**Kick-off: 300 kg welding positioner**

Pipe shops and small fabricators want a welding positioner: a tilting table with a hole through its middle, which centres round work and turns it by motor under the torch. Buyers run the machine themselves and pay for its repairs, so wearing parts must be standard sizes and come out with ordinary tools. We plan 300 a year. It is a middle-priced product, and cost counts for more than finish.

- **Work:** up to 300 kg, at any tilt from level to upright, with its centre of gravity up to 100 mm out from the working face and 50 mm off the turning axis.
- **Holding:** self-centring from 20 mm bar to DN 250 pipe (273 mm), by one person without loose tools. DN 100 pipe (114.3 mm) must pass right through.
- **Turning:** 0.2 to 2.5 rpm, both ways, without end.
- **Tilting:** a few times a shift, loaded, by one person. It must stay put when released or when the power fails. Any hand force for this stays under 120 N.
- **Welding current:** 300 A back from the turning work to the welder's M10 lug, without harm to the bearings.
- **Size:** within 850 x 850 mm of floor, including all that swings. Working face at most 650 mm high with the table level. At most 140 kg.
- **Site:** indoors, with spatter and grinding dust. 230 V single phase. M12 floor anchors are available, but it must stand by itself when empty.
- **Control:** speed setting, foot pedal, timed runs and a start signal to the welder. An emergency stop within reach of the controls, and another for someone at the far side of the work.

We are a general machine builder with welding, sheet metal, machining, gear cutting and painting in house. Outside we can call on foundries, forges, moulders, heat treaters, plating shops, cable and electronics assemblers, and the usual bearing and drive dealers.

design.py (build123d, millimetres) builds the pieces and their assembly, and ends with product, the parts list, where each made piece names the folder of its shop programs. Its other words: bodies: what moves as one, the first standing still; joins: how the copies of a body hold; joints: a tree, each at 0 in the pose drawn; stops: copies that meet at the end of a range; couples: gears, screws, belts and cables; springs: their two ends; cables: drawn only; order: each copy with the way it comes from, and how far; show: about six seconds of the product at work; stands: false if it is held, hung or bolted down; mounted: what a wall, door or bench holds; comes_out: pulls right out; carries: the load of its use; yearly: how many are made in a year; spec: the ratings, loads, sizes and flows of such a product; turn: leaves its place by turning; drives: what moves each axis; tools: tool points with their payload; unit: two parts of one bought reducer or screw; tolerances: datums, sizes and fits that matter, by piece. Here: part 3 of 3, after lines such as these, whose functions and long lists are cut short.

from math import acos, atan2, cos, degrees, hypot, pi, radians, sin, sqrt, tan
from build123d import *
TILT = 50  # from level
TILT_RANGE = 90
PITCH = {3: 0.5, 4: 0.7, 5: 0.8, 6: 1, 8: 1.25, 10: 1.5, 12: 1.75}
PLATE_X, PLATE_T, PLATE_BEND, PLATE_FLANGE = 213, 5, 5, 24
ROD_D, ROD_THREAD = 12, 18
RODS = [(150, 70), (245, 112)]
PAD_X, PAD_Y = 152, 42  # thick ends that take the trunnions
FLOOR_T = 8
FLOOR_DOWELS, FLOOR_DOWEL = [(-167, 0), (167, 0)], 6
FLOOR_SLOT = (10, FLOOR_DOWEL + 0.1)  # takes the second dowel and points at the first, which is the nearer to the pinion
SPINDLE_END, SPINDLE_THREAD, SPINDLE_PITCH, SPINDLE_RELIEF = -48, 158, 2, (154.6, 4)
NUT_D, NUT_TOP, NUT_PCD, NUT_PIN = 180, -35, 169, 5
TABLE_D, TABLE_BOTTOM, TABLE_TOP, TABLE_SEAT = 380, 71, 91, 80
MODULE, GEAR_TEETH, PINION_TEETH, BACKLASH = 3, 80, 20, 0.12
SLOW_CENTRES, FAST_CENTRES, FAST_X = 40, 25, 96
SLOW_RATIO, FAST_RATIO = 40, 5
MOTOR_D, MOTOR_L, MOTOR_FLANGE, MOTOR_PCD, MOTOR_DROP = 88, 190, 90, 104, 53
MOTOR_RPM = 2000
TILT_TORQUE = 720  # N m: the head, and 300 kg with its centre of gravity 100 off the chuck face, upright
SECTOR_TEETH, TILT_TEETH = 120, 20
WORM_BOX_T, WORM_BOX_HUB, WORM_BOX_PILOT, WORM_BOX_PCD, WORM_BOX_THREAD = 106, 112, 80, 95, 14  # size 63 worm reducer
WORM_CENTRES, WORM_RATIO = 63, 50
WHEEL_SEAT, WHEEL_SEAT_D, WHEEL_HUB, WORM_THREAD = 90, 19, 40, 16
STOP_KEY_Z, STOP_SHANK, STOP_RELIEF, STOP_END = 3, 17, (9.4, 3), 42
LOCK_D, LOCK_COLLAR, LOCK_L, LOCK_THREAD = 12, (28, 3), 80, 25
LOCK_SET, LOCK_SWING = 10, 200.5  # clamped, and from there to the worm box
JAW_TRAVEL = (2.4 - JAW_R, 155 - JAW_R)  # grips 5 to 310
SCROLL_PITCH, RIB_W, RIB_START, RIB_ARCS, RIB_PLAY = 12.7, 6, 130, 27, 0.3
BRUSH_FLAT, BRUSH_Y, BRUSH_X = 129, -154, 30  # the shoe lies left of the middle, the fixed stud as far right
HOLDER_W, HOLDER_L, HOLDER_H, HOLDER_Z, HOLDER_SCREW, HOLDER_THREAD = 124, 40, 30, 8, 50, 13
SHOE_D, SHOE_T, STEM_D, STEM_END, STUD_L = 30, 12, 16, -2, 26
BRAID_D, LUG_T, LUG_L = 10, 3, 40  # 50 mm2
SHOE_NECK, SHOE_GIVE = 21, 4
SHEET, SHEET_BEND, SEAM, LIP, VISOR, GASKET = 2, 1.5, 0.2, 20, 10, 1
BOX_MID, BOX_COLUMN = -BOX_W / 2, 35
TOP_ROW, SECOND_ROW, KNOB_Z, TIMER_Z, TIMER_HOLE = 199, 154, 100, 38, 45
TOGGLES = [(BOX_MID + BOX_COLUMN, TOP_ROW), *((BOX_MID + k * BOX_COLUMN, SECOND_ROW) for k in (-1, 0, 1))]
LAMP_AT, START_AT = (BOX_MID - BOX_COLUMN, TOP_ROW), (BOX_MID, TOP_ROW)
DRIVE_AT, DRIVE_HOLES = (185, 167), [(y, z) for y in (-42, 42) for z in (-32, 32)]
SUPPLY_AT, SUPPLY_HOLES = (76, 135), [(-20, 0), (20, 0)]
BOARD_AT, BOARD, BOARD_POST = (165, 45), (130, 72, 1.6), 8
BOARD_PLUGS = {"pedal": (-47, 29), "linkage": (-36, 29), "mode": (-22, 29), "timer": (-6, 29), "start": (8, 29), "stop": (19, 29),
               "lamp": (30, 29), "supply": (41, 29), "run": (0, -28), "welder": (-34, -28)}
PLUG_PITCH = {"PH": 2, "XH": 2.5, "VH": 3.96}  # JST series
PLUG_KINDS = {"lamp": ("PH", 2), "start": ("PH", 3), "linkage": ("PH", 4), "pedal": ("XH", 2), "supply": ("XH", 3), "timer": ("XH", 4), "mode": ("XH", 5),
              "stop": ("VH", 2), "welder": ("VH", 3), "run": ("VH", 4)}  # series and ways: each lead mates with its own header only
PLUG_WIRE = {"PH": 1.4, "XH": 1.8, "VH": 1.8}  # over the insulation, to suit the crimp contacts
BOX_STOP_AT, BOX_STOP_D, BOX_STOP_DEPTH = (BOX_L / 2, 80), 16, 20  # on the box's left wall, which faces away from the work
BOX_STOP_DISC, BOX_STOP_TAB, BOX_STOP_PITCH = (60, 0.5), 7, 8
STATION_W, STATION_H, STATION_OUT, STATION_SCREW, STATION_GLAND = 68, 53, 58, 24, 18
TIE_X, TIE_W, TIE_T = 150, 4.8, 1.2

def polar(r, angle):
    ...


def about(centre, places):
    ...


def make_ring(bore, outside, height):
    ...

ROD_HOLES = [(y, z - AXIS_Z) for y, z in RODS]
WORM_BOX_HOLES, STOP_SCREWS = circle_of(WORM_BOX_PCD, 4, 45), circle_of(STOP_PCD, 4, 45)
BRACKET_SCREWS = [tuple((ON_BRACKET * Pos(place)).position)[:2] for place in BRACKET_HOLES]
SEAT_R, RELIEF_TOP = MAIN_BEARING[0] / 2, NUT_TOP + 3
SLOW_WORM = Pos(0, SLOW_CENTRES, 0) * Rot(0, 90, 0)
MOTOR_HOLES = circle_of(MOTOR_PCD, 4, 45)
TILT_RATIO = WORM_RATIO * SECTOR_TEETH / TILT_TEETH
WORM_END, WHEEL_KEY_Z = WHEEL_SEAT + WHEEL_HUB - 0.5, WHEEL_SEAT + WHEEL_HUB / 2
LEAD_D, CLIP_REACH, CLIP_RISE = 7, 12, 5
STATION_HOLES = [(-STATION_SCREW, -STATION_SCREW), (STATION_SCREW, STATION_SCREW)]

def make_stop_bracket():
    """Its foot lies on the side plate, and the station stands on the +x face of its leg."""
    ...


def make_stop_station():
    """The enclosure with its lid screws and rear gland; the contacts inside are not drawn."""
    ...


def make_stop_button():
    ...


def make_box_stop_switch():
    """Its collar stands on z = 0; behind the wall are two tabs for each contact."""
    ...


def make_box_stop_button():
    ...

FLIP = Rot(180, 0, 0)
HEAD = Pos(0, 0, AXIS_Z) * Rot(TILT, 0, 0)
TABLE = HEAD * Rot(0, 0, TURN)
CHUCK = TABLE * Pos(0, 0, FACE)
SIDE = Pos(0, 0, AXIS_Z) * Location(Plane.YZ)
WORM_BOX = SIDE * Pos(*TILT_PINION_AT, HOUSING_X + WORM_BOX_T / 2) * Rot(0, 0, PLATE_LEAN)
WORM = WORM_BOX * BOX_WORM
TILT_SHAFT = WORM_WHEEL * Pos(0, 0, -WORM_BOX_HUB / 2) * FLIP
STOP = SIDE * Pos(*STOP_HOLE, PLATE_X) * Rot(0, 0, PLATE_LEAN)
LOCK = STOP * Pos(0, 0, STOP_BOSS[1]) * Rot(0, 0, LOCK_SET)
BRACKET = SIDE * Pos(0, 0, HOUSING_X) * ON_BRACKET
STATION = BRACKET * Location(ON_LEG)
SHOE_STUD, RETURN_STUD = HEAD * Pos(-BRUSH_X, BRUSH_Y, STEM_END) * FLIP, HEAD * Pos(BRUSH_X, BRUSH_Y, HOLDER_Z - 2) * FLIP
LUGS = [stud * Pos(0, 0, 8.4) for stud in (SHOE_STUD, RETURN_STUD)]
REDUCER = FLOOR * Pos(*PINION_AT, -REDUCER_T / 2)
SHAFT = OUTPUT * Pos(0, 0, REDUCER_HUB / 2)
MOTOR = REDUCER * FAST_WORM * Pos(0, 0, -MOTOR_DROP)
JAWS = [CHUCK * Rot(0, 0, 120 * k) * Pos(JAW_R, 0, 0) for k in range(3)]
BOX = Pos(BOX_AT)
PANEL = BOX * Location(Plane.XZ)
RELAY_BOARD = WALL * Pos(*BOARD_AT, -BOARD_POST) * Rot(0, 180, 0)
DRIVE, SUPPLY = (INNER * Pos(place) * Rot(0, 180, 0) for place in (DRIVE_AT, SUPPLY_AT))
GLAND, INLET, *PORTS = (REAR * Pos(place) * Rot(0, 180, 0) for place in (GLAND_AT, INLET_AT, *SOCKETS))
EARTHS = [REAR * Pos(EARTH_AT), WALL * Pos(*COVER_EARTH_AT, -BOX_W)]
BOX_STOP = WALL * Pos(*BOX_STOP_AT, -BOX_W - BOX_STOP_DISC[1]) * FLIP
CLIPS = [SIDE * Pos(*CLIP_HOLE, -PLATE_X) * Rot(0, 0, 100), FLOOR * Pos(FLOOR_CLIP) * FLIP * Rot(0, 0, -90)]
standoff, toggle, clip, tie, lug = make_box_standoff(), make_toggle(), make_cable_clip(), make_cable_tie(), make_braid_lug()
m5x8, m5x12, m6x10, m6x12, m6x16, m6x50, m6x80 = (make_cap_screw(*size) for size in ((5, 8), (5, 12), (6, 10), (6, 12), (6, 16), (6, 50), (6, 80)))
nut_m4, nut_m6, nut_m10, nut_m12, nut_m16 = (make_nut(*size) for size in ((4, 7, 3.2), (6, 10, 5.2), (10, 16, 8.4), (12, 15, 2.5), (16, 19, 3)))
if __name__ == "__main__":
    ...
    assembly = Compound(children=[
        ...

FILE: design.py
        BOX_STOP * Pos(0, 0, -BOX_STOP_DISC[1]) * make_ring(BOX_STOP_D + 0.2, *BOX_STOP_DISC),  # Box stop disc-1
        BOX_STOP * make_box_stop_switch(),  # Box stop switch-1
        BOX_STOP * make_box_stop_button(),  # Box stop button-1
        BOX_STOP * Pos(0, 0, -BOX_STOP_DISC[1] - SHEET) * FLIP * nut_m16,  # Box stop nut-1
        BRACKET * make_stop_bracket(),  # Stop bracket-1
        *[SIDE * Pos(x, y, PLATE_X) * FLIP * m6x10 for x, y in BRACKET_SCREWS],  # Bracket screw
        STATION * make_stop_station(),  # Stop station-1
        STATION * Pos(0, 0, STATION_H) * make_stop_button(),  # Stop button-1
        *[STATION * Pos(x, y, -PLATE_T) * FLIP * m5x12 for x, y in STATION_HOLES],  # Station screw
        *[SIDE * Pos(*ROD_HOLES[1], x) * tie for x in (-TIE_X, TIE_X)],  # Cable tie
    ])


# ================================================================ product
def at(place, *point):
    return [round(v, 4) for v in (place * Pos(*point or (0, 0, 0))).position]


def way(place, *direction):
    return [round(v, 6) for v in (place * Pos(*direction)).position - place.position]


def copies(name, first, last=None):
    return [f"{name}-{k}" for k in (range(first, last + 1) if last else range(1, first + 1))]


def made(name, material, finish, **more):
    return {name: {"folder": name.lower().replace(" ", "_"), "material": material, "finish": finish, **more}}


def bought(name, what, finish=None, grams=None, **more):
    return {name: {"bought": what, **({"finish": finish} if finish else {}), **({"grams": grams} if grams else {}), **more}}


def thread(male, d, pitch, start, end, place=(0, 0)):
    return {"male": male, "d": d, "pitch": pitch, "from": [*place, start], "to": [*place, end]}


def put(names, direction=None, travel=60, **more):
    names = [n if n[0] == "@" or n[-1].isdigit() else n + "-1" for n in ([names] if isinstance(names, str) else names)]
    return {"put": names, **({"from": direction, "travel": travel} if direction else {}), **more}


def group(name, *steps):
    return {"group": name, "steps": list(steps)}


def hinge(name, on, moves, place, **more):
    return {"name": name, "type": "hinge", "on": on, "moves": moves, "at": at(place), "axis": way(place, 0, 0, 1), **more}


BLUE, GREEN, BLACK, BLACKENED, STEEL = "#4a9be0 paint", "#4fae84 paint", "#2b2a29 paint", "blackened steel", "steel"
REDUCER_NAME = "double worm reducer RV25/RV40, 5 x 40 = 200:1, self-locking, 18 mm hollow output, 90 mm motor flange"
MOTOR_NAME = "permanent-magnet DC motor 180 V 2.1 A 300 W 2000 rpm, 90 mm flange"
WORM_BOX_NAME = "worm reducer NRV063, 50:1, 170 N m, self-locking, oil-filled, 25 mm hollow output, 19 mm input shaft"
PIVOT_NAME = "spherical plain bearing GE25ES-2RS, 25 x 42 x 20"
STATION_NAME = "emergency stop station with 40 mm latching button, two normally closed contacts 250 V 6 A, and cable gland"
BOX_STOP_NAME = "low emergency stop switch for a 16 mm hole, 40 mm latching button, pull to release, two normally closed contacts 250 V 5 A"
BEARING_NAME = "taper roller bearing T4DB160, 160 x 220 x 32"
LAMP_NAME, START_NAME = "pilot lamp 24 V 0.5 W, red, 12 mm", "push button 250 V 3 A, red, 12 mm"
TIMER_NAME, KNOB_NAME = "digital timer DH48S 24 V DC 2 W, 0.1 s to 99 min, with cover and rear socket", "knob 27 mm for a 6 mm shaft, with cap"
JAW_NAMES = ["First jaw", "Second jaw", "Third jaw"]
UP, DOWN, RIGHT, LEFT, BACK, FRONT = [0, 0, 1], [0, 0, -1], [1, 0, 0], [-1, 0, 0], [0, 1, 0], [0, -1, 0]
ABOVE, BELOW, AHEAD = way(HEAD, 0, 0, 1), way(HEAD, 0, 0, -1), way(HEAD, 0, -1, 0)
ALONG_WORM = way(WORM, 0, 0, 1)
JAW_RATIO = -SCROLL_PITCH / 360
FLOOR_FLANKS = [[FLOOR_DOWELS[1][0], FLOOR_DOWELS[1][1] + side * FLOOR_SLOT[1] / 2, FLOOR_T / 2] for side in (-1, 1)]

# Blackened socket screws are class 12.9, on bare seats; those in parts that turn or tilt are set with thread lock.
# Scroll, jaw guides and the sector's teeth run in molybdenum grease; the oiler feeds the scroll. The chuck's ductile iron is GJS-500-7.
pieces = {
    **made("Foot", "mild steel S235", BLUE), **made("Left side plate", "mild steel S235", BLUE), **made("Right side plate", "structural steel S355", BLUE),
    **made("Cross rod", "steel C45", BLACKENED), **made("Trunnion housing", "steel C45", BLACKENED), **made("Trunnion", "steel C45", BLACKENED),
    **made("Trunnion cap", "steel C45", "zinc steel"), **made("Head", "cast iron", BLACK), **made("Floor plate", "mild steel S235", BLACK),
    **made("Spindle", "structural steel S355", BLACKENED, threads=[thread(True, SPINDLE_THREAD, SPINDLE_PITCH, SPINDLE_END, RELIEF_TOP - SPINDLE_RELIEF[1])]),
    **made("Ring nut", "steel C45", BLACKENED, threads=[thread(False, SPINDLE_THREAD, SPINDLE_PITCH, SPINDLE_END, NUT_TOP)]),
    **made("Centring ring", "steel C45", STEEL), **made("Spindle gear", "steel C45", STEEL), **made("Table", "mild steel S235", BLACKENED),
    **made("Pinion", "alloy steel 42CrMo4", STEEL), **made("Pinion shaft", "alloy steel 42CrMo4", STEEL),
    **made("Sector", "steel C45", BLACKENED), **made("Tilt pinion", "alloy steel 42CrMo4", STEEL), **made("Tilt shaft", "alloy steel 42CrMo4", STEEL),
    **made("Stop pin", "steel C45", BLACKENED, threads=[thread(True, LOCK_D, PITCH[LOCK_D], STOP_SHANK + STOP_RELIEF[1], STOP_END)]),
    **made("Stop bush", "steel C45", BLACKENED), **made("Stop bracket", "mild steel S235", BLUE),
    **made("Chuck body", "ductile iron", GREEN, inside=BLACKENED), **made("Scroll", "alloy steel 42CrMo4", BLACKENED),
    **made("First jaw", "alloy steel 42CrMo4", BLACKENED), **made("Second jaw", "alloy steel 42CrMo4", BLACKENED), **made("Third jaw", "alloy steel 42CrMo4", BLACKENED),
    **made("Lever", "mild steel S235", BLACKENED), **made("Brush holder", "phenolic laminate", "#b98a3c plastic"), **made("Brush shoe", "copper", "copper"),
    **made("Brush spring", "stainless steel 304", "stainless steel"), **made("Box case", "steel DC01", BLUE), **made("Box cover", "steel DC01", BLUE),
    **made("Box standoff", "free-cutting steel 11SMnPb30", "zinc steel"), **made("Relay board", "FR4", "green plastic"),
    **bought("Motor stator", MOTOR_NAME, BLACK, 3900), **bought("Motor rotor", MOTOR_NAME, STEEL, 1700),
    **bought("Reducer case", REDUCER_NAME, "#7f97b5 paint", 2100, material="aluminium", threads=[
        thread(False, 6, 1, -MOTOR_DROP, 9 - MOTOR_DROP, place) for place in about((FAST_X, SLOW_CENTRES + FAST_CENTRES), MOTOR_HOLES)]),
    **bought("Reducer output", REDUCER_NAME, "bronze", 700), **bought("Reducer link", REDUCER_NAME, STEEL, 350), **bought("Reducer input", REDUCER_NAME, STEEL, 110),
    **bought("Bearing cup", BEARING_NAME, STEEL, 1150), **bought("Bearing cone", BEARING_NAME, STEEL, 2100),
    **bought("Pivot outer ring", PIVOT_NAME, STEEL, 60), **bought("Pivot inner ring", PIVOT_NAME, STEEL, 55),
    **bought("Upper felt ring", "self-adhesive felt sealing strip, 8 x 7", "grey felt", 12, material="felt"),
    **bought("Lower felt ring", "self-adhesive felt sealing strip, 5 x 6", "grey felt", 5, material="felt"),
    **bought("Cover gasket", "self-adhesive foam rubber sealing strip, 20 x 2", "black rubber", 7),
    **bought("Worm box", WORM_BOX_NAME, "#7f97b5 paint", 3500, material="aluminium", threads=[
        thread(False, 8, PITCH[8], -WORM_BOX_T / 2, WORM_BOX_THREAD - WORM_BOX_T / 2, place) for place in WORM_BOX_HOLES]),
    **bought("Worm wheel", WORM_BOX_NAME, "bronze", 2000),
    **bought("Worm", WORM_BOX_NAME, STEEL, 700, threads=[thread(False, 6, PITCH[6], WORM_END, WORM_END - WORM_THREAD)]),
    **bought("Lock lever", "adjustable clamping lever, 80 mm, with M12 steel collar nut", BLACK, 170, material="steel", threads=[thread(False, LOCK_D, PITCH[LOCK_D], 0, LOCK_THREAD)]),
    **bought("Handwheel", "spoked cast-iron handwheel 160 mm, bored 19 H7 with keyway, with handle", "chrome", 1300, material="cast iron"),
    **bought("Braid lug", "pressed copper lug for M10, 50 mm2, on the end of a sleeved copper braid", "copper", 25, material="copper"),
    **bought("Retaining ring", "light single-turn circlip for a 250 shaft, 7.6 x 1.55", BLACKENED, 73, material="spring steel", flexible=True),
    **bought("Oiler", "press-in ball oiler 8 mm", "brass", 3, material="brass"),
    **bought("Gear key", "parallel key DIN 6885 A 8x7x18", STEEL, 7), **bought("Pinion key", "parallel key DIN 6885 A 6x6x25", STEEL, 7),
    **bought("Hub key", "parallel key DIN 6885 A 6x6x50", STEEL, 14), **bought("Handwheel key", "parallel key DIN 6885 A 6x6x32", STEEL, 9),
    **bought("Tilt pinion key", "parallel key DIN 6885 A 8x7x50", STEEL, 21), **bought("Tilt hub key", "parallel key DIN 6885 A 8x7x70", STEEL, 30),
    **bought("Stop key", "parallel key DIN 6885 A 6x6x25", STEEL, 7),
    **bought("Tilt washer", "large washer DIN 440 for M10, 34 x 3", "zinc steel", 19),
    **bought("Shaft washer", "large washer DIN 440 for M6, 22 x 2", "zinc steel", 5), **bought("Handwheel washer", "large washer DIN 440 for M6, 22 x 2", "zinc steel", 5),
    **bought("Holder washer", "large washer ISO 7093 for M6, 18 x 1.6", "zinc steel", 3), **bought("Earth lock washer", "toothed lock washer DIN 6797 A for M4", "zinc steel", 0.2),
    **bought("Handle", "bridge handle, 132 mm centres", "black plastic", 60, material="PA6-GF30"),
    **bought("Toggle", "toggle switch, two poles, 250 V 10 A, 12 mm bush", "chrome", 28, threads=[thread(True, 12, 0.75, 0, 10 - SHEET)]),
    **bought("Toggle nut", "panel nut M12x0.75", "chrome", 2, threads=[thread(False, 12, 0.75, 0, 2.5)]),
    **bought("Bezel nut", "panel nut M12x0.75", "chrome", 2, threads=[thread(False, 12, 0.75, 0, 2.5)]),
    **bought("Pilot lamp", LAMP_NAME, "black plastic", 5, threads=[thread(True, 12, 0.75, -20, 0)]), **bought("Pilot lens", LAMP_NAME, "#b01c1c plastic", 1),
    **bought("Start button", START_NAME, "black plastic", 5, threads=[thread(True, 12, 0.75, -20, 0)]), **bought("Start cap", START_NAME, "#c0281e plastic", 1),
    **bought("Potentiometer", "potentiometer 4.7 kOhm 2 W, 6 mm shaft", "zinc steel", 25, threads=[thread(True, 10, 0.75, 0, 6)]),
    **bought("Potentiometer nut", "panel nut M10x0.75", "chrome", 2, threads=[thread(False, 10, 0.75, 0, 2.5)]),
    **bought("Knob", KNOB_NAME, "black plastic", 8), **bought("Knob cap", KNOB_NAME, "aluminium", 1),
    **bought("Timer", TIMER_NAME, "#e4e2da plastic", 150), **bought("Timer cover", TIMER_NAME, "clear", 10),
    **bought("Timer clamp", "panel clip Y92F-30 for 48 mm instruments", "black plastic", 8),
    **bought("Stop station", STATION_NAME, "#e8c21c plastic", 150, threads=[thread(False, 5, PITCH[5], 0, 9, place) for place in STATION_HOLES]),
    **bought("Stop button", STATION_NAME, "#c0281e plastic", 25),
    **bought("Box stop switch", BOX_STOP_NAME, "#e8c21c plastic", 12, threads=[thread(True, BOX_STOP_D, 1, -BOX_STOP_DEPTH, 0)]),
    **bought("Box stop button", BOX_STOP_NAME, "#c0281e plastic", 8), **bought("Box stop disc", "yellow backing disc 60 mm for a 16 mm emergency stop", "#e8c21c plastic", 2),
    **bought("Box stop nut", "panel nut M16x1", "chrome", 3, threads=[thread(False, BOX_STOP_D, 1, 0, 3)]),
    **bought("Gland nut", "gland nut M16x1.5", "black plastic", 2, threads=[thread(False, 16, 1.5, 0, 3)]),
    **bought("Motor socket", "keyed panel socket GX16, 3 sleeves, 250 V 7 A", "chrome", 9, threads=[thread(True, 16, 1, -9, 0), thread(True, 16, 1, 2, 8)]),
    **bought("Pedal socket", "keyed panel socket GX16, 2 sleeves, 250 V 7 A", "chrome", 9, threads=[thread(True, 16, 1, -9, 0)]),
    **bought("Welder socket", "keyed panel socket GX16, 4 sleeves, 250 V 5 A", "chrome", 9, threads=[thread(True, 16, 1, -9, 0)]),
    **bought("Socket nut", "panel nut M16x1", "chrome", 3, threads=[thread(False, 16, 1, 0, 3)]),
    **bought("Motor plug", "keyed cable plug GX16, 3 pins, 250 V 7 A, with cord grip", "chrome", 15, threads=[thread(False, 16, 1, 2.5, 8)]),
    **bought("Mains inlet", "IEC C14 mains inlet 250 V with filter and 5 A slow fuse", "black plastic", 60),
    **bought("Speed drive", "four-quadrant DC speed controller module, 230 V in, 180 V 500 W out, with current limit, ramp, and isolated run and direction inputs", "aluminium", 330,
             threads=[thread(False, 4, 0.7, 0, 7.5, place) for place in DRIVE_HOLES]),
    **bought("Power supply", "enclosed power supply module 230 V to 24 V 15 W", "aluminium", 130, threads=[thread(False, 3, 0.5, 0, 6, place) for place in SUPPLY_HOLES]),
    **bought("Cable clip", "P-clip for 7 mm cable", "black plastic", 1, material="PA6"),
    **bought("Cable tie", "cable tie 4.8 x 1.2", "black plastic", 0.5, material="PA6", flexible=True),
    **{name: {"bought": size, "finish": BLACKENED} for size, names in {
        "ISO4762 M5x8": ["Clip screw"], "ISO4762 M5x12": ["Station screw"], "ISO4762 M6x10": ["Bracket screw"], "ISO4762 M6x12": ["Case screw"],
        "ISO4762 M6x16": ["Housing screw", "Shaft screw", "Motor screw", "Lever screw", "Standoff screw", "Handwheel screw"], "ISO4762 M6x50": ["Holder screw"],
        "ISO4762 M6x80": ["Reducer screw"], "ISO4762 M8x16": ["Table screw", "Worm box screw", "Stop screw"], "ISO4762 M6x20": ["Rod screw"],
        "ISO4762 M10x20": ["Cap screw", "Tilt screw"], "ISO4762 M10x25": ["Sector screw"], "ISO4762 M10x50": ["Chuck screw"], "ISO10642 M6x20": ["Floor screw"],
        "ISO10642 M4x12": ["Nut set screw"]}.items() for name in names},
    **{name: {"bought": size} for size, names in {
        "ISO4762 M6x16": ["Handle screw"], "ISO4762 M3x6": ["Supply screw"], "ISO4762 M4x8": ["Drive screw"],
        "ISO7045 M3x6": ["Board screw"], "ISO7045 M3x8": ["Inlet screw"], "ISO7045 M4x8": ["Cover screw"], "ISO7089 M5": ["Clip washer"], "ISO7089 M8": ["Stop washer"],
        "ISO4032 M4": ["Earth nut"], "ISO4032 M6": ["Handle nut"], "ISO4032 M10": ["Stud nut"], "ISO7089 M4": ["Earth washer"], "ISO7089 M10": ["Stud washer"],
        "CLINCH M3": ["Inlet nut"], "CLINCH M4": ["Cover nut"], "STANDOFF M3x8": ["Board post"], "STUD M4x12": ["Earth stud"],
        "ISO2338 6x16": ["Floor dowel"], "ISO2338 8x30": ["Sector dowel"], "ISO4017 M10x65": ["Return stud"], "GLAND M16": ["Gland"]}.items() for name in names},
}

bodies = {
    "frame": ["Foot-1"],
    "head": ["Head-1", "Floor plate-1", "Sector-1", "Sector dowel-1", "Upper felt ring-1", "Lower felt ring-1", "Reducer case-1", "Centring ring-1", "Motor stator-1",
             "Brush holder-1", "Brush spring-1", "Cable clip-2", "Clip washer-2", "Clip screw-2",
             *copies("Trunnion", 2), *copies("Trunnion cap", 2), *copies("Cap screw", 2), *copies("Pivot inner ring", 2), *copies("Floor dowel", 2),
             *copies("Floor screw", 8), *copies("Bearing cup", 2), *copies("Reducer screw", 4), *copies("Motor screw", 4), *copies("Sector screw", 4),
             *copies("Holder screw", 2), *copies("Holder washer", 2), "Return stud-1", "Braid lug-2", "Stud nut-2", "Stud nut-4", *copies("Stud washer", 2, 4)],
    "brush": ["Brush shoe-1", "Braid lug-1", "Stud nut-1", "Stud nut-3", "Stud washer-1"],
    "table": ["Spindle-1", "Gear key-1", "Spindle gear-1", "Ring nut-1", "Table-1", "Chuck body-1", "Oiler-1", "Retaining ring-1",
              *copies("Bearing cone", 2), *copies("Nut set screw", 2), *copies("Table screw", 6), *copies("Chuck screw", 3)],
    "pinion": ["Pinion shaft-1", "Pinion-1", "Pinion key-1", "Hub key-1", "Reducer output-1", *copies("Shaft washer", 2), *copies("Shaft screw", 2)],
    "reducer link": ["Reducer link-1"],
    "rotor": ["Motor rotor-1", "Reducer input-1"],
    "worm": ["Worm-1", "Handwheel-1", "Handwheel key-1", "Handwheel washer-1", "Handwheel screw-1"],
    "tilt pinion": ["Tilt shaft-1", "Tilt pinion-1", "Tilt pinion key-1", "Tilt hub key-1", "Worm wheel-1", *copies("Tilt washer", 2), *copies("Tilt screw", 2)],
    "lock": ["Lock lever-1"],
    "scroll": ["Scroll-1", "Lever-1", *copies("Lever screw", 4)],
    **{name.lower(): [name + "-1"] for name in JAW_NAMES},
}

joins = [
    ["Left side plate-1", "Foot-1", "weld"], ["Right side plate-1", "Foot-2", "weld"],  # MIG fillets
    ["Sector dowel-1", "Head-1", "press"], ["Oiler-1", "Chuck body-1", "press"], ["Retaining ring-1", "Chuck body-1", "snap"],
    ["Upper felt ring-1", "Head-1", "glue"], ["Lower felt ring-1", "Floor plate-1", "glue"], ["Bearing cone-1", "Spindle-1", "press"],
    ["Earth stud-2", "Box cover-1", "press"], ["Cover gasket-1", "Box cover-1", "glue"], ["Knob-1", "Potentiometer-1", "press"], ["Timer clamp-1", "Timer-1", "clamp"],
    *([f"Pivot outer ring-{k}", f"Trunnion housing-{k}", "press"] for k in (1, 2)), *([copy, "Cross rod-2", "tie"] for copy in copies("Cable tie", 2)),
    *([copy, "Head-1", "press"] for name in ("Trunnion", "Bearing cup", "Floor dowel") for copy in copies(name, 2)),
    *([copy, "Box case-1", "press"] for copy in (*copies("Cover nut", 6), *copies("Inlet nut", 2), *copies("Board post", 4), "Earth stud-1")),
]

order = [
    group("head",
          put("Head"), put("Trunnion-1", LEFT), put("Trunnion-2", RIGHT), put(copies("Floor dowel", 2), BELOW), put("Sector dowel", RIGHT),
          # the upper cone is pressed on the spindle first and goes in with it
          put(["Bearing cup-1", "Bearing cone-1"], ABOVE), put("Upper felt ring", ABOVE), put("Spindle", ABOVE, 140),
          put(["Bearing cup-2", "Bearing cone-2"], BELOW, 90), put("Gear key", path=[way(TABLE, 10, 0, 0), way(TABLE, 0, 0, -60)]),
          put("Spindle gear", BELOW), put("Ring nut", BELOW), put(copies("Nut set screw", 2), BELOW),
          put("Floor plate", BELOW), put(copies("Floor screw", 8), BELOW), put("Lower felt ring", BELOW),
          group("drive",
                put(["Reducer case", "Reducer output", "Reducer link", "Reducer input"]), put("Centring ring", ABOVE),
                group("pinion shaft", put("Pinion shaft"), put(["Pinion key", "Hub key"], way(SHAFT, 1, 0, 0)), put("Pinion", ABOVE),
                      put("Shaft washer-1", ABOVE), put("Shaft screw-1", ABOVE)),
                put("@pinion shaft", ABOVE, 100), put("Shaft washer-2", BELOW), put("Shaft screw-2", BELOW)),
          put("@drive", BELOW, 80), put(copies("Reducer screw", 4), BELOW, 100), put("Cable clip-2", BELOW), put("Clip washer-2", BELOW), put("Clip screw-2", BELOW),
          put(["Motor stator", "Motor rotor"], BELOW), put(copies("Motor screw", 4), BELOW, 200),
          put("Sector", RIGHT), put(copies("Sector screw", 4), RIGHT),
          put("Brush holder", AHEAD), put(copies("Holder washer", 2), AHEAD), put(copies("Holder screw", 2), AHEAD),
          put("Stud washer-4", ABOVE), put("Return stud", ABOVE, 100), put("Stud washer-3", BELOW), put("Brush spring", ABOVE), put("Brush shoe", ABOVE, 120),
          put(copies("Stud nut", 2), BELOW), put(copies("Braid lug", 2), BELOW), put(copies("Stud washer", 2), BELOW), put(copies("Stud nut", 3, 4), BELOW)),
    *(group(f"pivot {k}", put(f"Trunnion housing-{k}"), put([f"Pivot outer ring-{k}", f"Pivot inner ring-{k}"], side, 25)) for k, side in ((1, LEFT), (2, RIGHT))),
    group("station", put("Stop bracket"), put(["Stop station", "Stop button"], way(STATION, 0, 0, 1)), put(copies("Station screw", 2), way(STATION, 0, 0, -1))),
    group("worm box",
          put(["Worm box", "Worm wheel", "Worm"]),
          put("Handwheel key", way(WORM, 1, 0, 0)), put("Handwheel", ALONG_WORM), put("Handwheel washer", ALONG_WORM), put("Handwheel screw", ALONG_WORM)),
    group("right frame",
          put("Foot-2"), put("Right side plate", UP), put("@pivot 2", RIGHT), put(copies("Housing screw", 5, 8), LEFT),
          put("Stop bush", LEFT), put(copies("Stop washer", 4), RIGHT), put(copies("Stop screw", 4), RIGHT),
          put("@worm box", RIGHT), put(copies("Worm box screw", 4), LEFT), put("@station", RIGHT), put(copies("Bracket screw", 2), LEFT)),
    group("stop pin", put("Stop pin"), put("Stop key", way(STOP, 1, 0, 0))),
    group("tilt shaft",
          put("Tilt shaft"), put(["Tilt pinion key", "Tilt hub key"], way(TILT_SHAFT, 1, 0, 0)), put("Tilt pinion", LEFT), put("Tilt washer-1", LEFT), put("Tilt screw-1", LEFT)),

    group("chuck",
          put("Chuck body"), put("Oiler", ABOVE), put("Scroll", BELOW), put("Retaining ring", BELOW), put("Lever", BELOW), put(copies("Lever screw", 4), BELOW),
          # the jaws are stamped 1, 2, 3 and wound in by the scroll in this order, anticlockwise, not pushed
          *(put(name, way(place, 1, 0, 0), 130) for name, place in zip(JAW_NAMES, JAWS))),
    group("box",
          put("Box case"), put(copies("Cover nut", 2), DOWN, 10), put(copies("Cover nut", 3, 6), RIGHT, 10), put(copies("Inlet nut", 2), FRONT, 10),
          put("Earth stud", BACK), put(copies("Board post", 4), RIGHT), put("Earth lock washer", FRONT, 20), put("Earth washer", FRONT, 20), put("Earth nut", FRONT, 20),
          put(copies("Box standoff", 3), RIGHT), put(copies("Case screw", 3), LEFT, 140),
          put(copies("Toggle", 4), path=[[0, 30, 0], [-10, 0, 0], [0, 0, 120]]), put(copies("Toggle nut", 4), FRONT),
          put("Speed drive", LEFT, 140), put(copies("Drive screw", 4), RIGHT), put("Power supply", LEFT, 140), put(copies("Supply screw", 2), RIGHT),
          put("Relay board", LEFT, 140), put(copies("Board screw", 4), LEFT, 140),
          put(["Pilot lamp", "Pilot lens"], FRONT), put(["Start button", "Start cap"], FRONT), put(copies("Bezel nut", 2), BACK, 35),
          put("Potentiometer", path=[[0, 40, 0], [-100, 0, 0]]), put("Potentiometer nut", FRONT), put(["Knob", "Knob cap"], FRONT),
          put(["Timer", "Timer cover"], FRONT, 100), put("Timer clamp", BACK, 90),
          put("Gland", BACK), put("Gland nut", FRONT, 20), put(["Motor socket", "Pedal socket", "Welder socket"], BACK), put(copies("Socket nut", 3), FRONT, 20),
          put("Mains inlet", BACK), put(copies("Inlet screw", 2), BACK),
          group("cover", put("Box cover"), put("Cover gasket", [0.7, 0, -0.7]), put("Earth stud-2", LEFT), *(put(f"Earth {name}-2", RIGHT, 20) for name in ("lock washer", "washer", "nut")),
                put("Handle", UP), put(copies("Handle screw", 2), UP), put(copies("Handle nut", 2), DOWN),
                put("Box stop disc", LEFT), put(["Box stop switch", "Box stop button"], LEFT), put("Box stop nut", RIGHT, 35)),
          put("@cover", UP, 260), put(copies("Cover screw", 2), UP), put(copies("Cover screw", 3, 6), LEFT)),
    put("Foot-1"), put("Left side plate", UP), put("@pivot 1", LEFT), put(copies("Housing screw", 4), RIGHT),
    put(copies("Cross rod", 2), RIGHT), put(copies("Rod screw", 2), LEFT), put("Cable clip-1", RIGHT), put("Clip washer-1", RIGHT), put("Clip screw-1", RIGHT),
    put("@box", LEFT), put(copies("Standoff screw", 3), RIGHT),
    put("@head", RIGHT, 80), put("@right frame", RIGHT, 80), put(copies("Rod screw", 3, 4), RIGHT),
    *(put(f"{name}-{k}", side, 25) for k, side in ((1, LEFT), (2, RIGHT)) for name in ("Trunnion cap", "Cap screw")),
    put("@stop pin", LEFT, 90), put("Lock lever", RIGHT),  # its nut is run down with the handle lifted out of its teeth
    put("@tilt shaft", LEFT, 155), put("Tilt washer-2", RIGHT), put("Tilt screw-2", RIGHT),
    put(copies("Cable tie", 2), in_place="tied"),
    put("Table", ABOVE), put(copies("Table screw", 6), ABOVE), put("@chuck", ABOVE), put(copies("Chuck screw", 3), ABOVE, 80), put("Motor plug", BACK),
]


def lead(d, finish, start, *rest):
    """A lead in the control box from terminal to terminal, by points of the box's own frame, each with its heading."""
    (first, out), *between, (last, back) = start, *rest
    points = [(first, out), *((at(BOX, *point), heading) for point, heading in between), (last, [-v for v in back])]
    return {"d": d, "finish": finish + " plastic", "through": [["frame", point, heading] for point, heading in points]}


def terminal(place, *point, outward=-1):
    return at(place, *point), way(place, 0, 0, outward)


def toggle_lug(number, row, pole=1):
    """Row 0 is the common of a pole."""
    return terminal(PANEL * Pos(TOGGLES[number]), 5 * pole, 10 * row, -SHEET - 27)


def wire_pair(finish, plug, between, *ends):
    """Two single wires from a plug of the relay board to the two terminals of a part."""
    (x, y, z), heading = between
    return [lead(PLUG_WIRE[PLUG_KINDS[plug][0]], finish, board_plug(plug, side), ((x + side * 1.25, y, z), heading), end) for side, end in zip((-1, 1), ends)]


def board_plug(name, side=0):
    """Side -1 is a plug's first pin, and 1 its last."""
    series, ways = PLUG_KINDS[name]
    return terminal(RELAY_BOARD * Pos(BOARD_PLUGS[name]), side * PLUG_PITCH[series] * (ways - 1) / 2, 0, BOARD[2], outward=1)


def drive_screw(name):
    return terminal(DRIVE, 7.5 * (DRIVE_SCREWS.index(name) - 5), -21, 38, outward=1)


def stop_core(number):
    """A core of the stop lead, where it leaves the gland inside the box."""
    return terminal(GLAND, *polar(2, 90 * number), -8)


def stop_tab(contact, side):
    """A tab of the stop switch in the cover: contact 1 is the upper, for mains, and -1 the lower; side -1 is the front."""
    return terminal(BOX_STOP, side * BOX_STOP_PITCH / 2, -contact * BOX_STOP_PITCH / 2, -BOX_STOP_DEPTH - BOX_STOP_TAB)


def supply_screw(place):
    return terminal(SUPPLY, place, -19, 18, outward=1)


DRIVE_SCREWS = ["L", "N", "A+", "A-", "run", "run common", "direction", "direction common", "low", "wiper", "high"]
EARTH_LUG, COVER_LUG = (terminal(earth, 0, 0, 12, outward=1) for earth in EARTHS)
STOP_LEAD_Y = RODS[1][0] + (ROD_D + LEAD_D) / 2

# Mains, 230 V 2 A: inlet with filter and 5 A fuse, two-pole power toggle, and from its commons the 24 V supply and, through the first contacts of both stop buttons, the speed drive.
# Armature, 180 V either way, limited to 1.3 A (350 N m at the table) to spare the reducer: speed drive, motor socket, 3 x 1 mm2 lead with earth, motor. No switch lies in it.
# Signals, on the drive's own isolated 10 V: potentiometer, run contact of relay K2, direction toggle. Reversed while it runs, the drive brakes to rest within its limit and ramps up again.
# Control, 24 V, 0.16 A of the supply's 0.6 A: supply, relay board, and from it the pilot lamp, timer, start button, mode and linkage toggles and pedal socket.
# The two stop buttons lie in series: the one in the box's cover on sleeved push-on tabs, in loops long enough to unplug them as the cover comes off, and the station on a 4 x 0.75 mm2 lead.
# Either itself breaks the drive's mains; its second contact drops all three relays, so that run and welder stay off until start is pressed again.
# Earth: inlet, stud in the case, and from there the cover's stud, the supply and the motor; the frame lies on the case through its bare standoff seats.
# Welding return, 300 A: work, jaws, chuck, table, copper shoe, 50 mm2 braid, and the fixed stud that takes the welder's lug. Mains lead, pedal and the welder's leads plug in from outside.
# The 4 mm leads of the timer and the mode toggle have four cores, and end at one of their terminals
cables = [
    lead(2.5, "brown", terminal(INLET, -7, 12, -48), ((-100, 130, 150), [0, -1, 0.6]), toggle_lug(0, 1)),
    lead(2.5, "blue", terminal(INLET, 7, 12, -48), ((-106, 130, 150), [0, -1, 0.6]), toggle_lug(0, 1, -1)),
    lead(2.5, "brown", toggle_lug(0, 0), ((-55, 70, 165), DOWN), supply_screw(18)),
    lead(2.5, "blue", toggle_lug(0, 0, -1), ((-60, 75, 160), DOWN), supply_screw(9)),
    lead(2.5, "brown", toggle_lug(0, 0), ((-75, 160, 155), [-0.5, 1, -1]), ((-85, 195, 65), [0.5, -1, -1]), stop_tab(1, -1)),
    lead(2.5, "brown", stop_tab(1, 1), ((-75, 225, 110), [1, 0, 1]), ((-60, 245, 175), [0.5, 1, 0]), stop_core(0)),
    lead(2.5, "brown", stop_core(1), ((-52, 250, 128), [-0.7, -1, 0.5]), drive_screw("L")),
    lead(2.5, "blue", supply_screw(9), ((-75, 140, 130), BACK), drive_screw("N")),
    lead(2.5, "yellow", terminal(INLET, 0, -12, -48), ((-95, 222, 70), UP), EARTH_LUG),
    lead(2.5, "yellow", EARTH_LUG, ((-60, 255, 95), [1, 0, -0.4]), terminal(PORTS[0], 3.5, 0, -14)),
    lead(2.5, "yellow", EARTH_LUG, ((-95, 240, 125), [0, -1, 0.5]), ((-95, 170, 160), UP), ((-88, 215, 195), [0, 1, -0.3]), COVER_LUG),
    lead(2.5, "yellow", EARTH_LUG, ((-80, 200, 112), FRONT), ((-52, 100, 118), [0.2, -1, 0]), supply_screw(0)),
    *(lead(2.5, colour, drive_screw(name), ((-70 - 3 * side, 215, 110), [0, 0.4, -1]), terminal(PORTS[0], -1.75, 3 * side, -14)) for name, colour, side in (("A+", "red", 1), ("A-", "black", -1))),
    *(lead(1.8, "white", board_plug("run", side), ((-62, 180 - 4 * side, 80), UP), drive_screw(name)) for name, side in (("run", -1), ("run common", 1))),
    *(lead(1.8, "white", drive_screw(name), ((-72, 110, 152 + 3 * row), FRONT), ((-50, 55, 152 + 6 * row), [0.3, -1, 0]), toggle_lug(3, row))
      for name, row in (("direction", 0), ("direction common", -1))),
    *(lead(1.8, "white", drive_screw(name), ((2 * k - 68, 100, 110), [0, -1, -0.3]), terminal(PANEL, BOX_MID + 6 * k, KNOB_Z, -SHEET - 20)) for k, name in enumerate(DRIVE_SCREWS[-3:], -1)),
    *(lead(1.8, colour, supply_screw(4 * k - 14), ((2 * k - 45, 107, 95), [0, 0.7, -1]), board_plug("supply", k)) for k, colour in ((-1, "red"), (1, "black"))),
    lead(PLUG_WIRE["VH"], "red", board_plug("stop", -1), ((-45, 130, 70), [0.5, -1, -0.5]), ((-65, 110, 20), LEFT), stop_tab(-1, -1)),
    lead(PLUG_WIRE["VH"], "red", stop_tab(-1, 1), ((-70, 140, 70), [1, 0.5, 0]), ((-30, 240, 50), RIGHT), stop_core(2)),
    lead(PLUG_WIRE["VH"], "red", board_plug("stop", 1), ((-47, 200, 100), [0, 1, 0.3]), stop_core(3)),
    *wire_pair("red", "start", ((-85, 100, 160), [0, -1, 1]), *(terminal(PANEL * Pos(START_AT), x, 0, -27) for x in (-3, 3))),
    *wire_pair("red", "lamp", ((-100, 90, 150), [0, -1, 1]), *(terminal(PANEL * Pos(LAMP_AT), x, 0, -27) for x in (-3, 3))),
    lead(4, "white", board_plug("timer"), ((-60, 140, 50), FRONT), terminal(PANEL, BOX_MID, TIMER_Z, -84)),
    lead(4, "white", board_plug("mode"), ((-105, 110, 120), [0, -1, 0.6]), toggle_lug(1, 0)),
    *wire_pair("white", "linkage", ((-95, 110, 130), [0, -1, 0.6]), toggle_lug(2, 0), toggle_lug(2, -1)),
    *wire_pair("white", "pedal", ((-42, 238, 62), BACK), *(terminal(PORTS[1], x, 0, -14) for x in (3.5, -3.5))),
    *wire_pair("white", "welder", ((-42, 232, 20), BACK), *(terminal(PORTS[2], x, 0, -14) for x in (3.5, -3.5))),
    {"d": LEAD_D, "finish": "black rubber", "through": [
        ["frame", at(PORTS[0], 0, 0, 38), BACK], ["frame", [-245, 330, 200], RIGHT], ["frame", [-200, 250, 270], [0, -0.7, 0.7]],
        ["frame", at(CLIPS[0], CLIP_REACH, 0, CLIP_RISE), way(CLIPS[0], 0, 1, 0)], ["frame", [-199, 62, 296], FRONT],  # slack for the tilt
        ["head", at(HEAD, -197, -12, -76), way(HEAD, 0.6, -0.2, 0.8)],
        ["head", at(CLIPS[1], CLIP_REACH, 0, CLIP_RISE), RIGHT], ["head", at(HEAD, -95, -20, -100), BELOW],
        ["head", at(HEAD, -125, 110, -290), way(HEAD, 0, 1, -0.4)], ["head", at(MOTOR, -MOTOR_D / 2 - 14, 0, -165), RIGHT]]},
    {"d": LEAD_D, "finish": "black rubber", "through": [
        *(["frame", at(GLAND, 0, 0, z), BACK] for z in (-8, 25)), ["frame", [-283, 335, 202], [0.3, 1, -1]],
        ["frame", [-240, 362, 176], RIGHT], ["frame", [-203, 320, 145], [0.2, -1, -0.7]],
        *(["frame", [x, STOP_LEAD_Y, RODS[1][1]], RIGHT] for x in (-TIE_X, TIE_X)),
        ["frame", [232, 298, 100], RIGHT], ["frame", [276, 245, 82], FRONT], ["frame", at(STATION, 0, 0, -22), way(STATION, 0, 0, 1)]]},
    {"d": BRAID_D, "finish": "black rubber", "through": [
        ["brush", at(LUGS[0], 0, LUG_L, LUG_T / 2), AHEAD], ["head", at(HEAD, 0, BRUSH_Y - LUG_L - BRUSH_X - 4, STEM_END - 6), RIGHT],
        ["head", at(LUGS[1], 0, LUG_L, LUG_T / 2), way(HEAD, 0, 1, 0)]]},
]

product = {
    "name": "Welding positioner, 300 kg",
    "yearly": 300,
    "pieces": pieces,
    "bodies": bodies,
    "joins": joins,
    "joints": [
        hinge("tilt", "frame", "head", SIDE, range=[-TILT, TILT_RANGE - TILT], holds_by=["Stop pin-1", "Sector-1"], after={"lock": 90}),
        hinge("turn", "head", "table", HEAD),
        hinge("handwheel", "frame", "worm", WORM, range=[(TILT - TILT_RANGE) * TILT_RATIO, TILT * TILT_RATIO], holds_by=["Worm wheel-1", "Worm-1"], after={"lock": 90}),
        hinge("tilt pinion", "frame", "tilt pinion", WORM_BOX),
        hinge("lock", "frame", "lock", LOCK, type="screw", pitch=PITCH[LOCK_D], range=[0, LOCK_SWING]),
        hinge("pinion", "head", "pinion", REDUCER),
        hinge("reducer link", "head", "reducer link", REDUCER * SLOW_WORM),
        hinge("rotor", "head", "rotor", MOTOR),
        {"name": "brush", "type": "slide", "on": "head", "moves": "brush", "at": at(SHOE_STUD), "axis": ABOVE, "range": [-SHOE_GIVE, 0]},
        hinge("scroll", "table", "scroll", CHUCK, range=[travel / JAW_RATIO for travel in JAW_TRAVEL[::-1]], holds_by=["Scroll-1", "First jaw-1"]),
        *({"name": name.lower(), "type": "slide", "on": "table", "moves": name.lower(), "at": at(place), "axis": way(place, 1, 0, 0),
           "range": list(JAW_TRAVEL), "comes_out": True} for name, place in zip(JAW_NAMES, JAWS)),
    ],
    "stops": [*({"joint": "tilt", "at": end, "between": ["Sector-1", "Stop pin-1"]} for end in (-TILT, TILT_RANGE - TILT)),
              {"joint": "lock", "at": 0, "between": ["Lock lever-1", "Stop bush-1"]}, {"joint": "lock", "at": LOCK_SWING, "between": ["Lock lever-1", "Worm box-1"]},
              {"joint": "brush", "at": 0, "between": ["Brush shoe-1", "Table-1"]}, {"joint": "brush", "at": -SHOE_GIVE, "between": ["Brush shoe-1", "Brush holder-1"]}],
    "springs": [{"copy": "Brush spring-1", "from": ["head", at(HEAD, -BRUSH_X, BRUSH_Y, HOLDER_Z + HOLDER_H)], "to": ["brush", at(HEAD, -BRUSH_X, BRUSH_Y, TABLE_BOTTOM - SHOE_T)]}],
    "couples": [
        {"follows": "tilt pinion", "drive": "handwheel", "ratio": 1 / WORM_RATIO, "between": ["Worm wheel-1", "Worm-1"], "unit": True},
        {"follows": "tilt", "drive": "tilt pinion", "ratio": -TILT_TEETH / SECTOR_TEETH, "between": ["Sector-1", "Tilt pinion-1"]},
        {"follows": "pinion", "drive": "turn", "ratio": -GEAR_TEETH / PINION_TEETH, "between": ["Pinion-1", "Spindle gear-1"]},
        {"follows": "reducer link", "drive": "pinion", "ratio": SLOW_RATIO, "between": ["Reducer link-1", "Reducer output-1"], "unit": True},
        {"follows": "rotor", "drive": "reducer link", "ratio": FAST_RATIO, "between": ["Reducer input-1", "Reducer link-1"], "unit": True},
        *({"follows": name.lower(), "drive": "scroll", "ratio": JAW_RATIO, "between": [name + "-1", "Scroll-1"]} for name in JAW_NAMES),
    ],
    # The motor's 1.43 N m would give 570 through 800:1 at half efficiency; the reducer's 60 N m before the 4:1 pair sets the rating, the current limit the peak.
    "drives": [{"joint": "turn", "by": ["Motor stator-1", "Motor rotor-1"], "rated": 230, "peak": 350,
                "speed": 6 * MOTOR_RPM * PINION_TEETH / (GEAR_TEETH * SLOW_RATIO * FAST_RATIO)}],
    "tools": [{"on": "Chuck body-1", "at": at(CHUCK), "payload_kg": 300}],
    "cables": cables,
    "order": order,
    "show": [{"move": {"scroll": 720, "lock": 90}, "seconds": 1.2}, {"move": {"handwheel": TILT * TILT_RATIO}, "seconds": 1.2}, {"move": {"turn": 180}, "seconds": 1.3, "steady": True},
             {"move": {"handwheel": (TILT - TILT_RANGE) * TILT_RATIO}, "seconds": 1.5}, {"move": {"lock": 0, "turn": 360}, "seconds": 1.3, "steady": True}],
    "carries": [{"on": ["Chuck body-1"], "newtons": 3000, "way": BELOW}, {"on": ["Chuck body-1"], "newtons": 3000, "way": AHEAD}],  # level and upright
    "stands": False,  # it stands by itself when empty; loaded upright, it needs its four M12 anchors
    "mounted": copies("Foot", 2),
    # The floor plate seats on the head's rim, is located by the reamed dowel hole, and is clocked by the slot's flanks.
    "tolerances": {"Floor plate": {"datums": [[PAD_X, 0, FLOOR_T], [*FLOOR_DOWELS[0], FLOOR_T / 2], FLOOR_FLANKS[0]],
                                   "features": [{"at": flank, "place": 0.04} for flank in FLOOR_FLANKS]}},
    "spec": {"grams": 120000,
             "volts": 230, "watts": 420, "mates": [["Return stud-1", "M10"]],
             "loads": [{"joint": "tilt", "newton_metres": TILT_TORQUE}, {"joint": "turn", "newton_metres": 150}, {"on": "Lever-1", "newtons": 300, "way": way(CHUCK, 0, 1, 0)},
                       {"on": "Lever-1", "newtons": 300, "way": BELOW}, {"on": "Handle-1", "newtons": 300, "way": UP}, {"joint": "handwheel", "newtons": 300}],
             "work": [{"drive": "handwheel", "by": "arm", "out": "tilt", "travel": TILT_RANGE, "newtons": 1000 * TILT_TORQUE},
                      {"drive": "scroll", "by": "arm", "out": "first jaw", "travel": JAW_TRAVEL[1] - JAW_TRAVEL[0], "newtons": 1000}]},
}
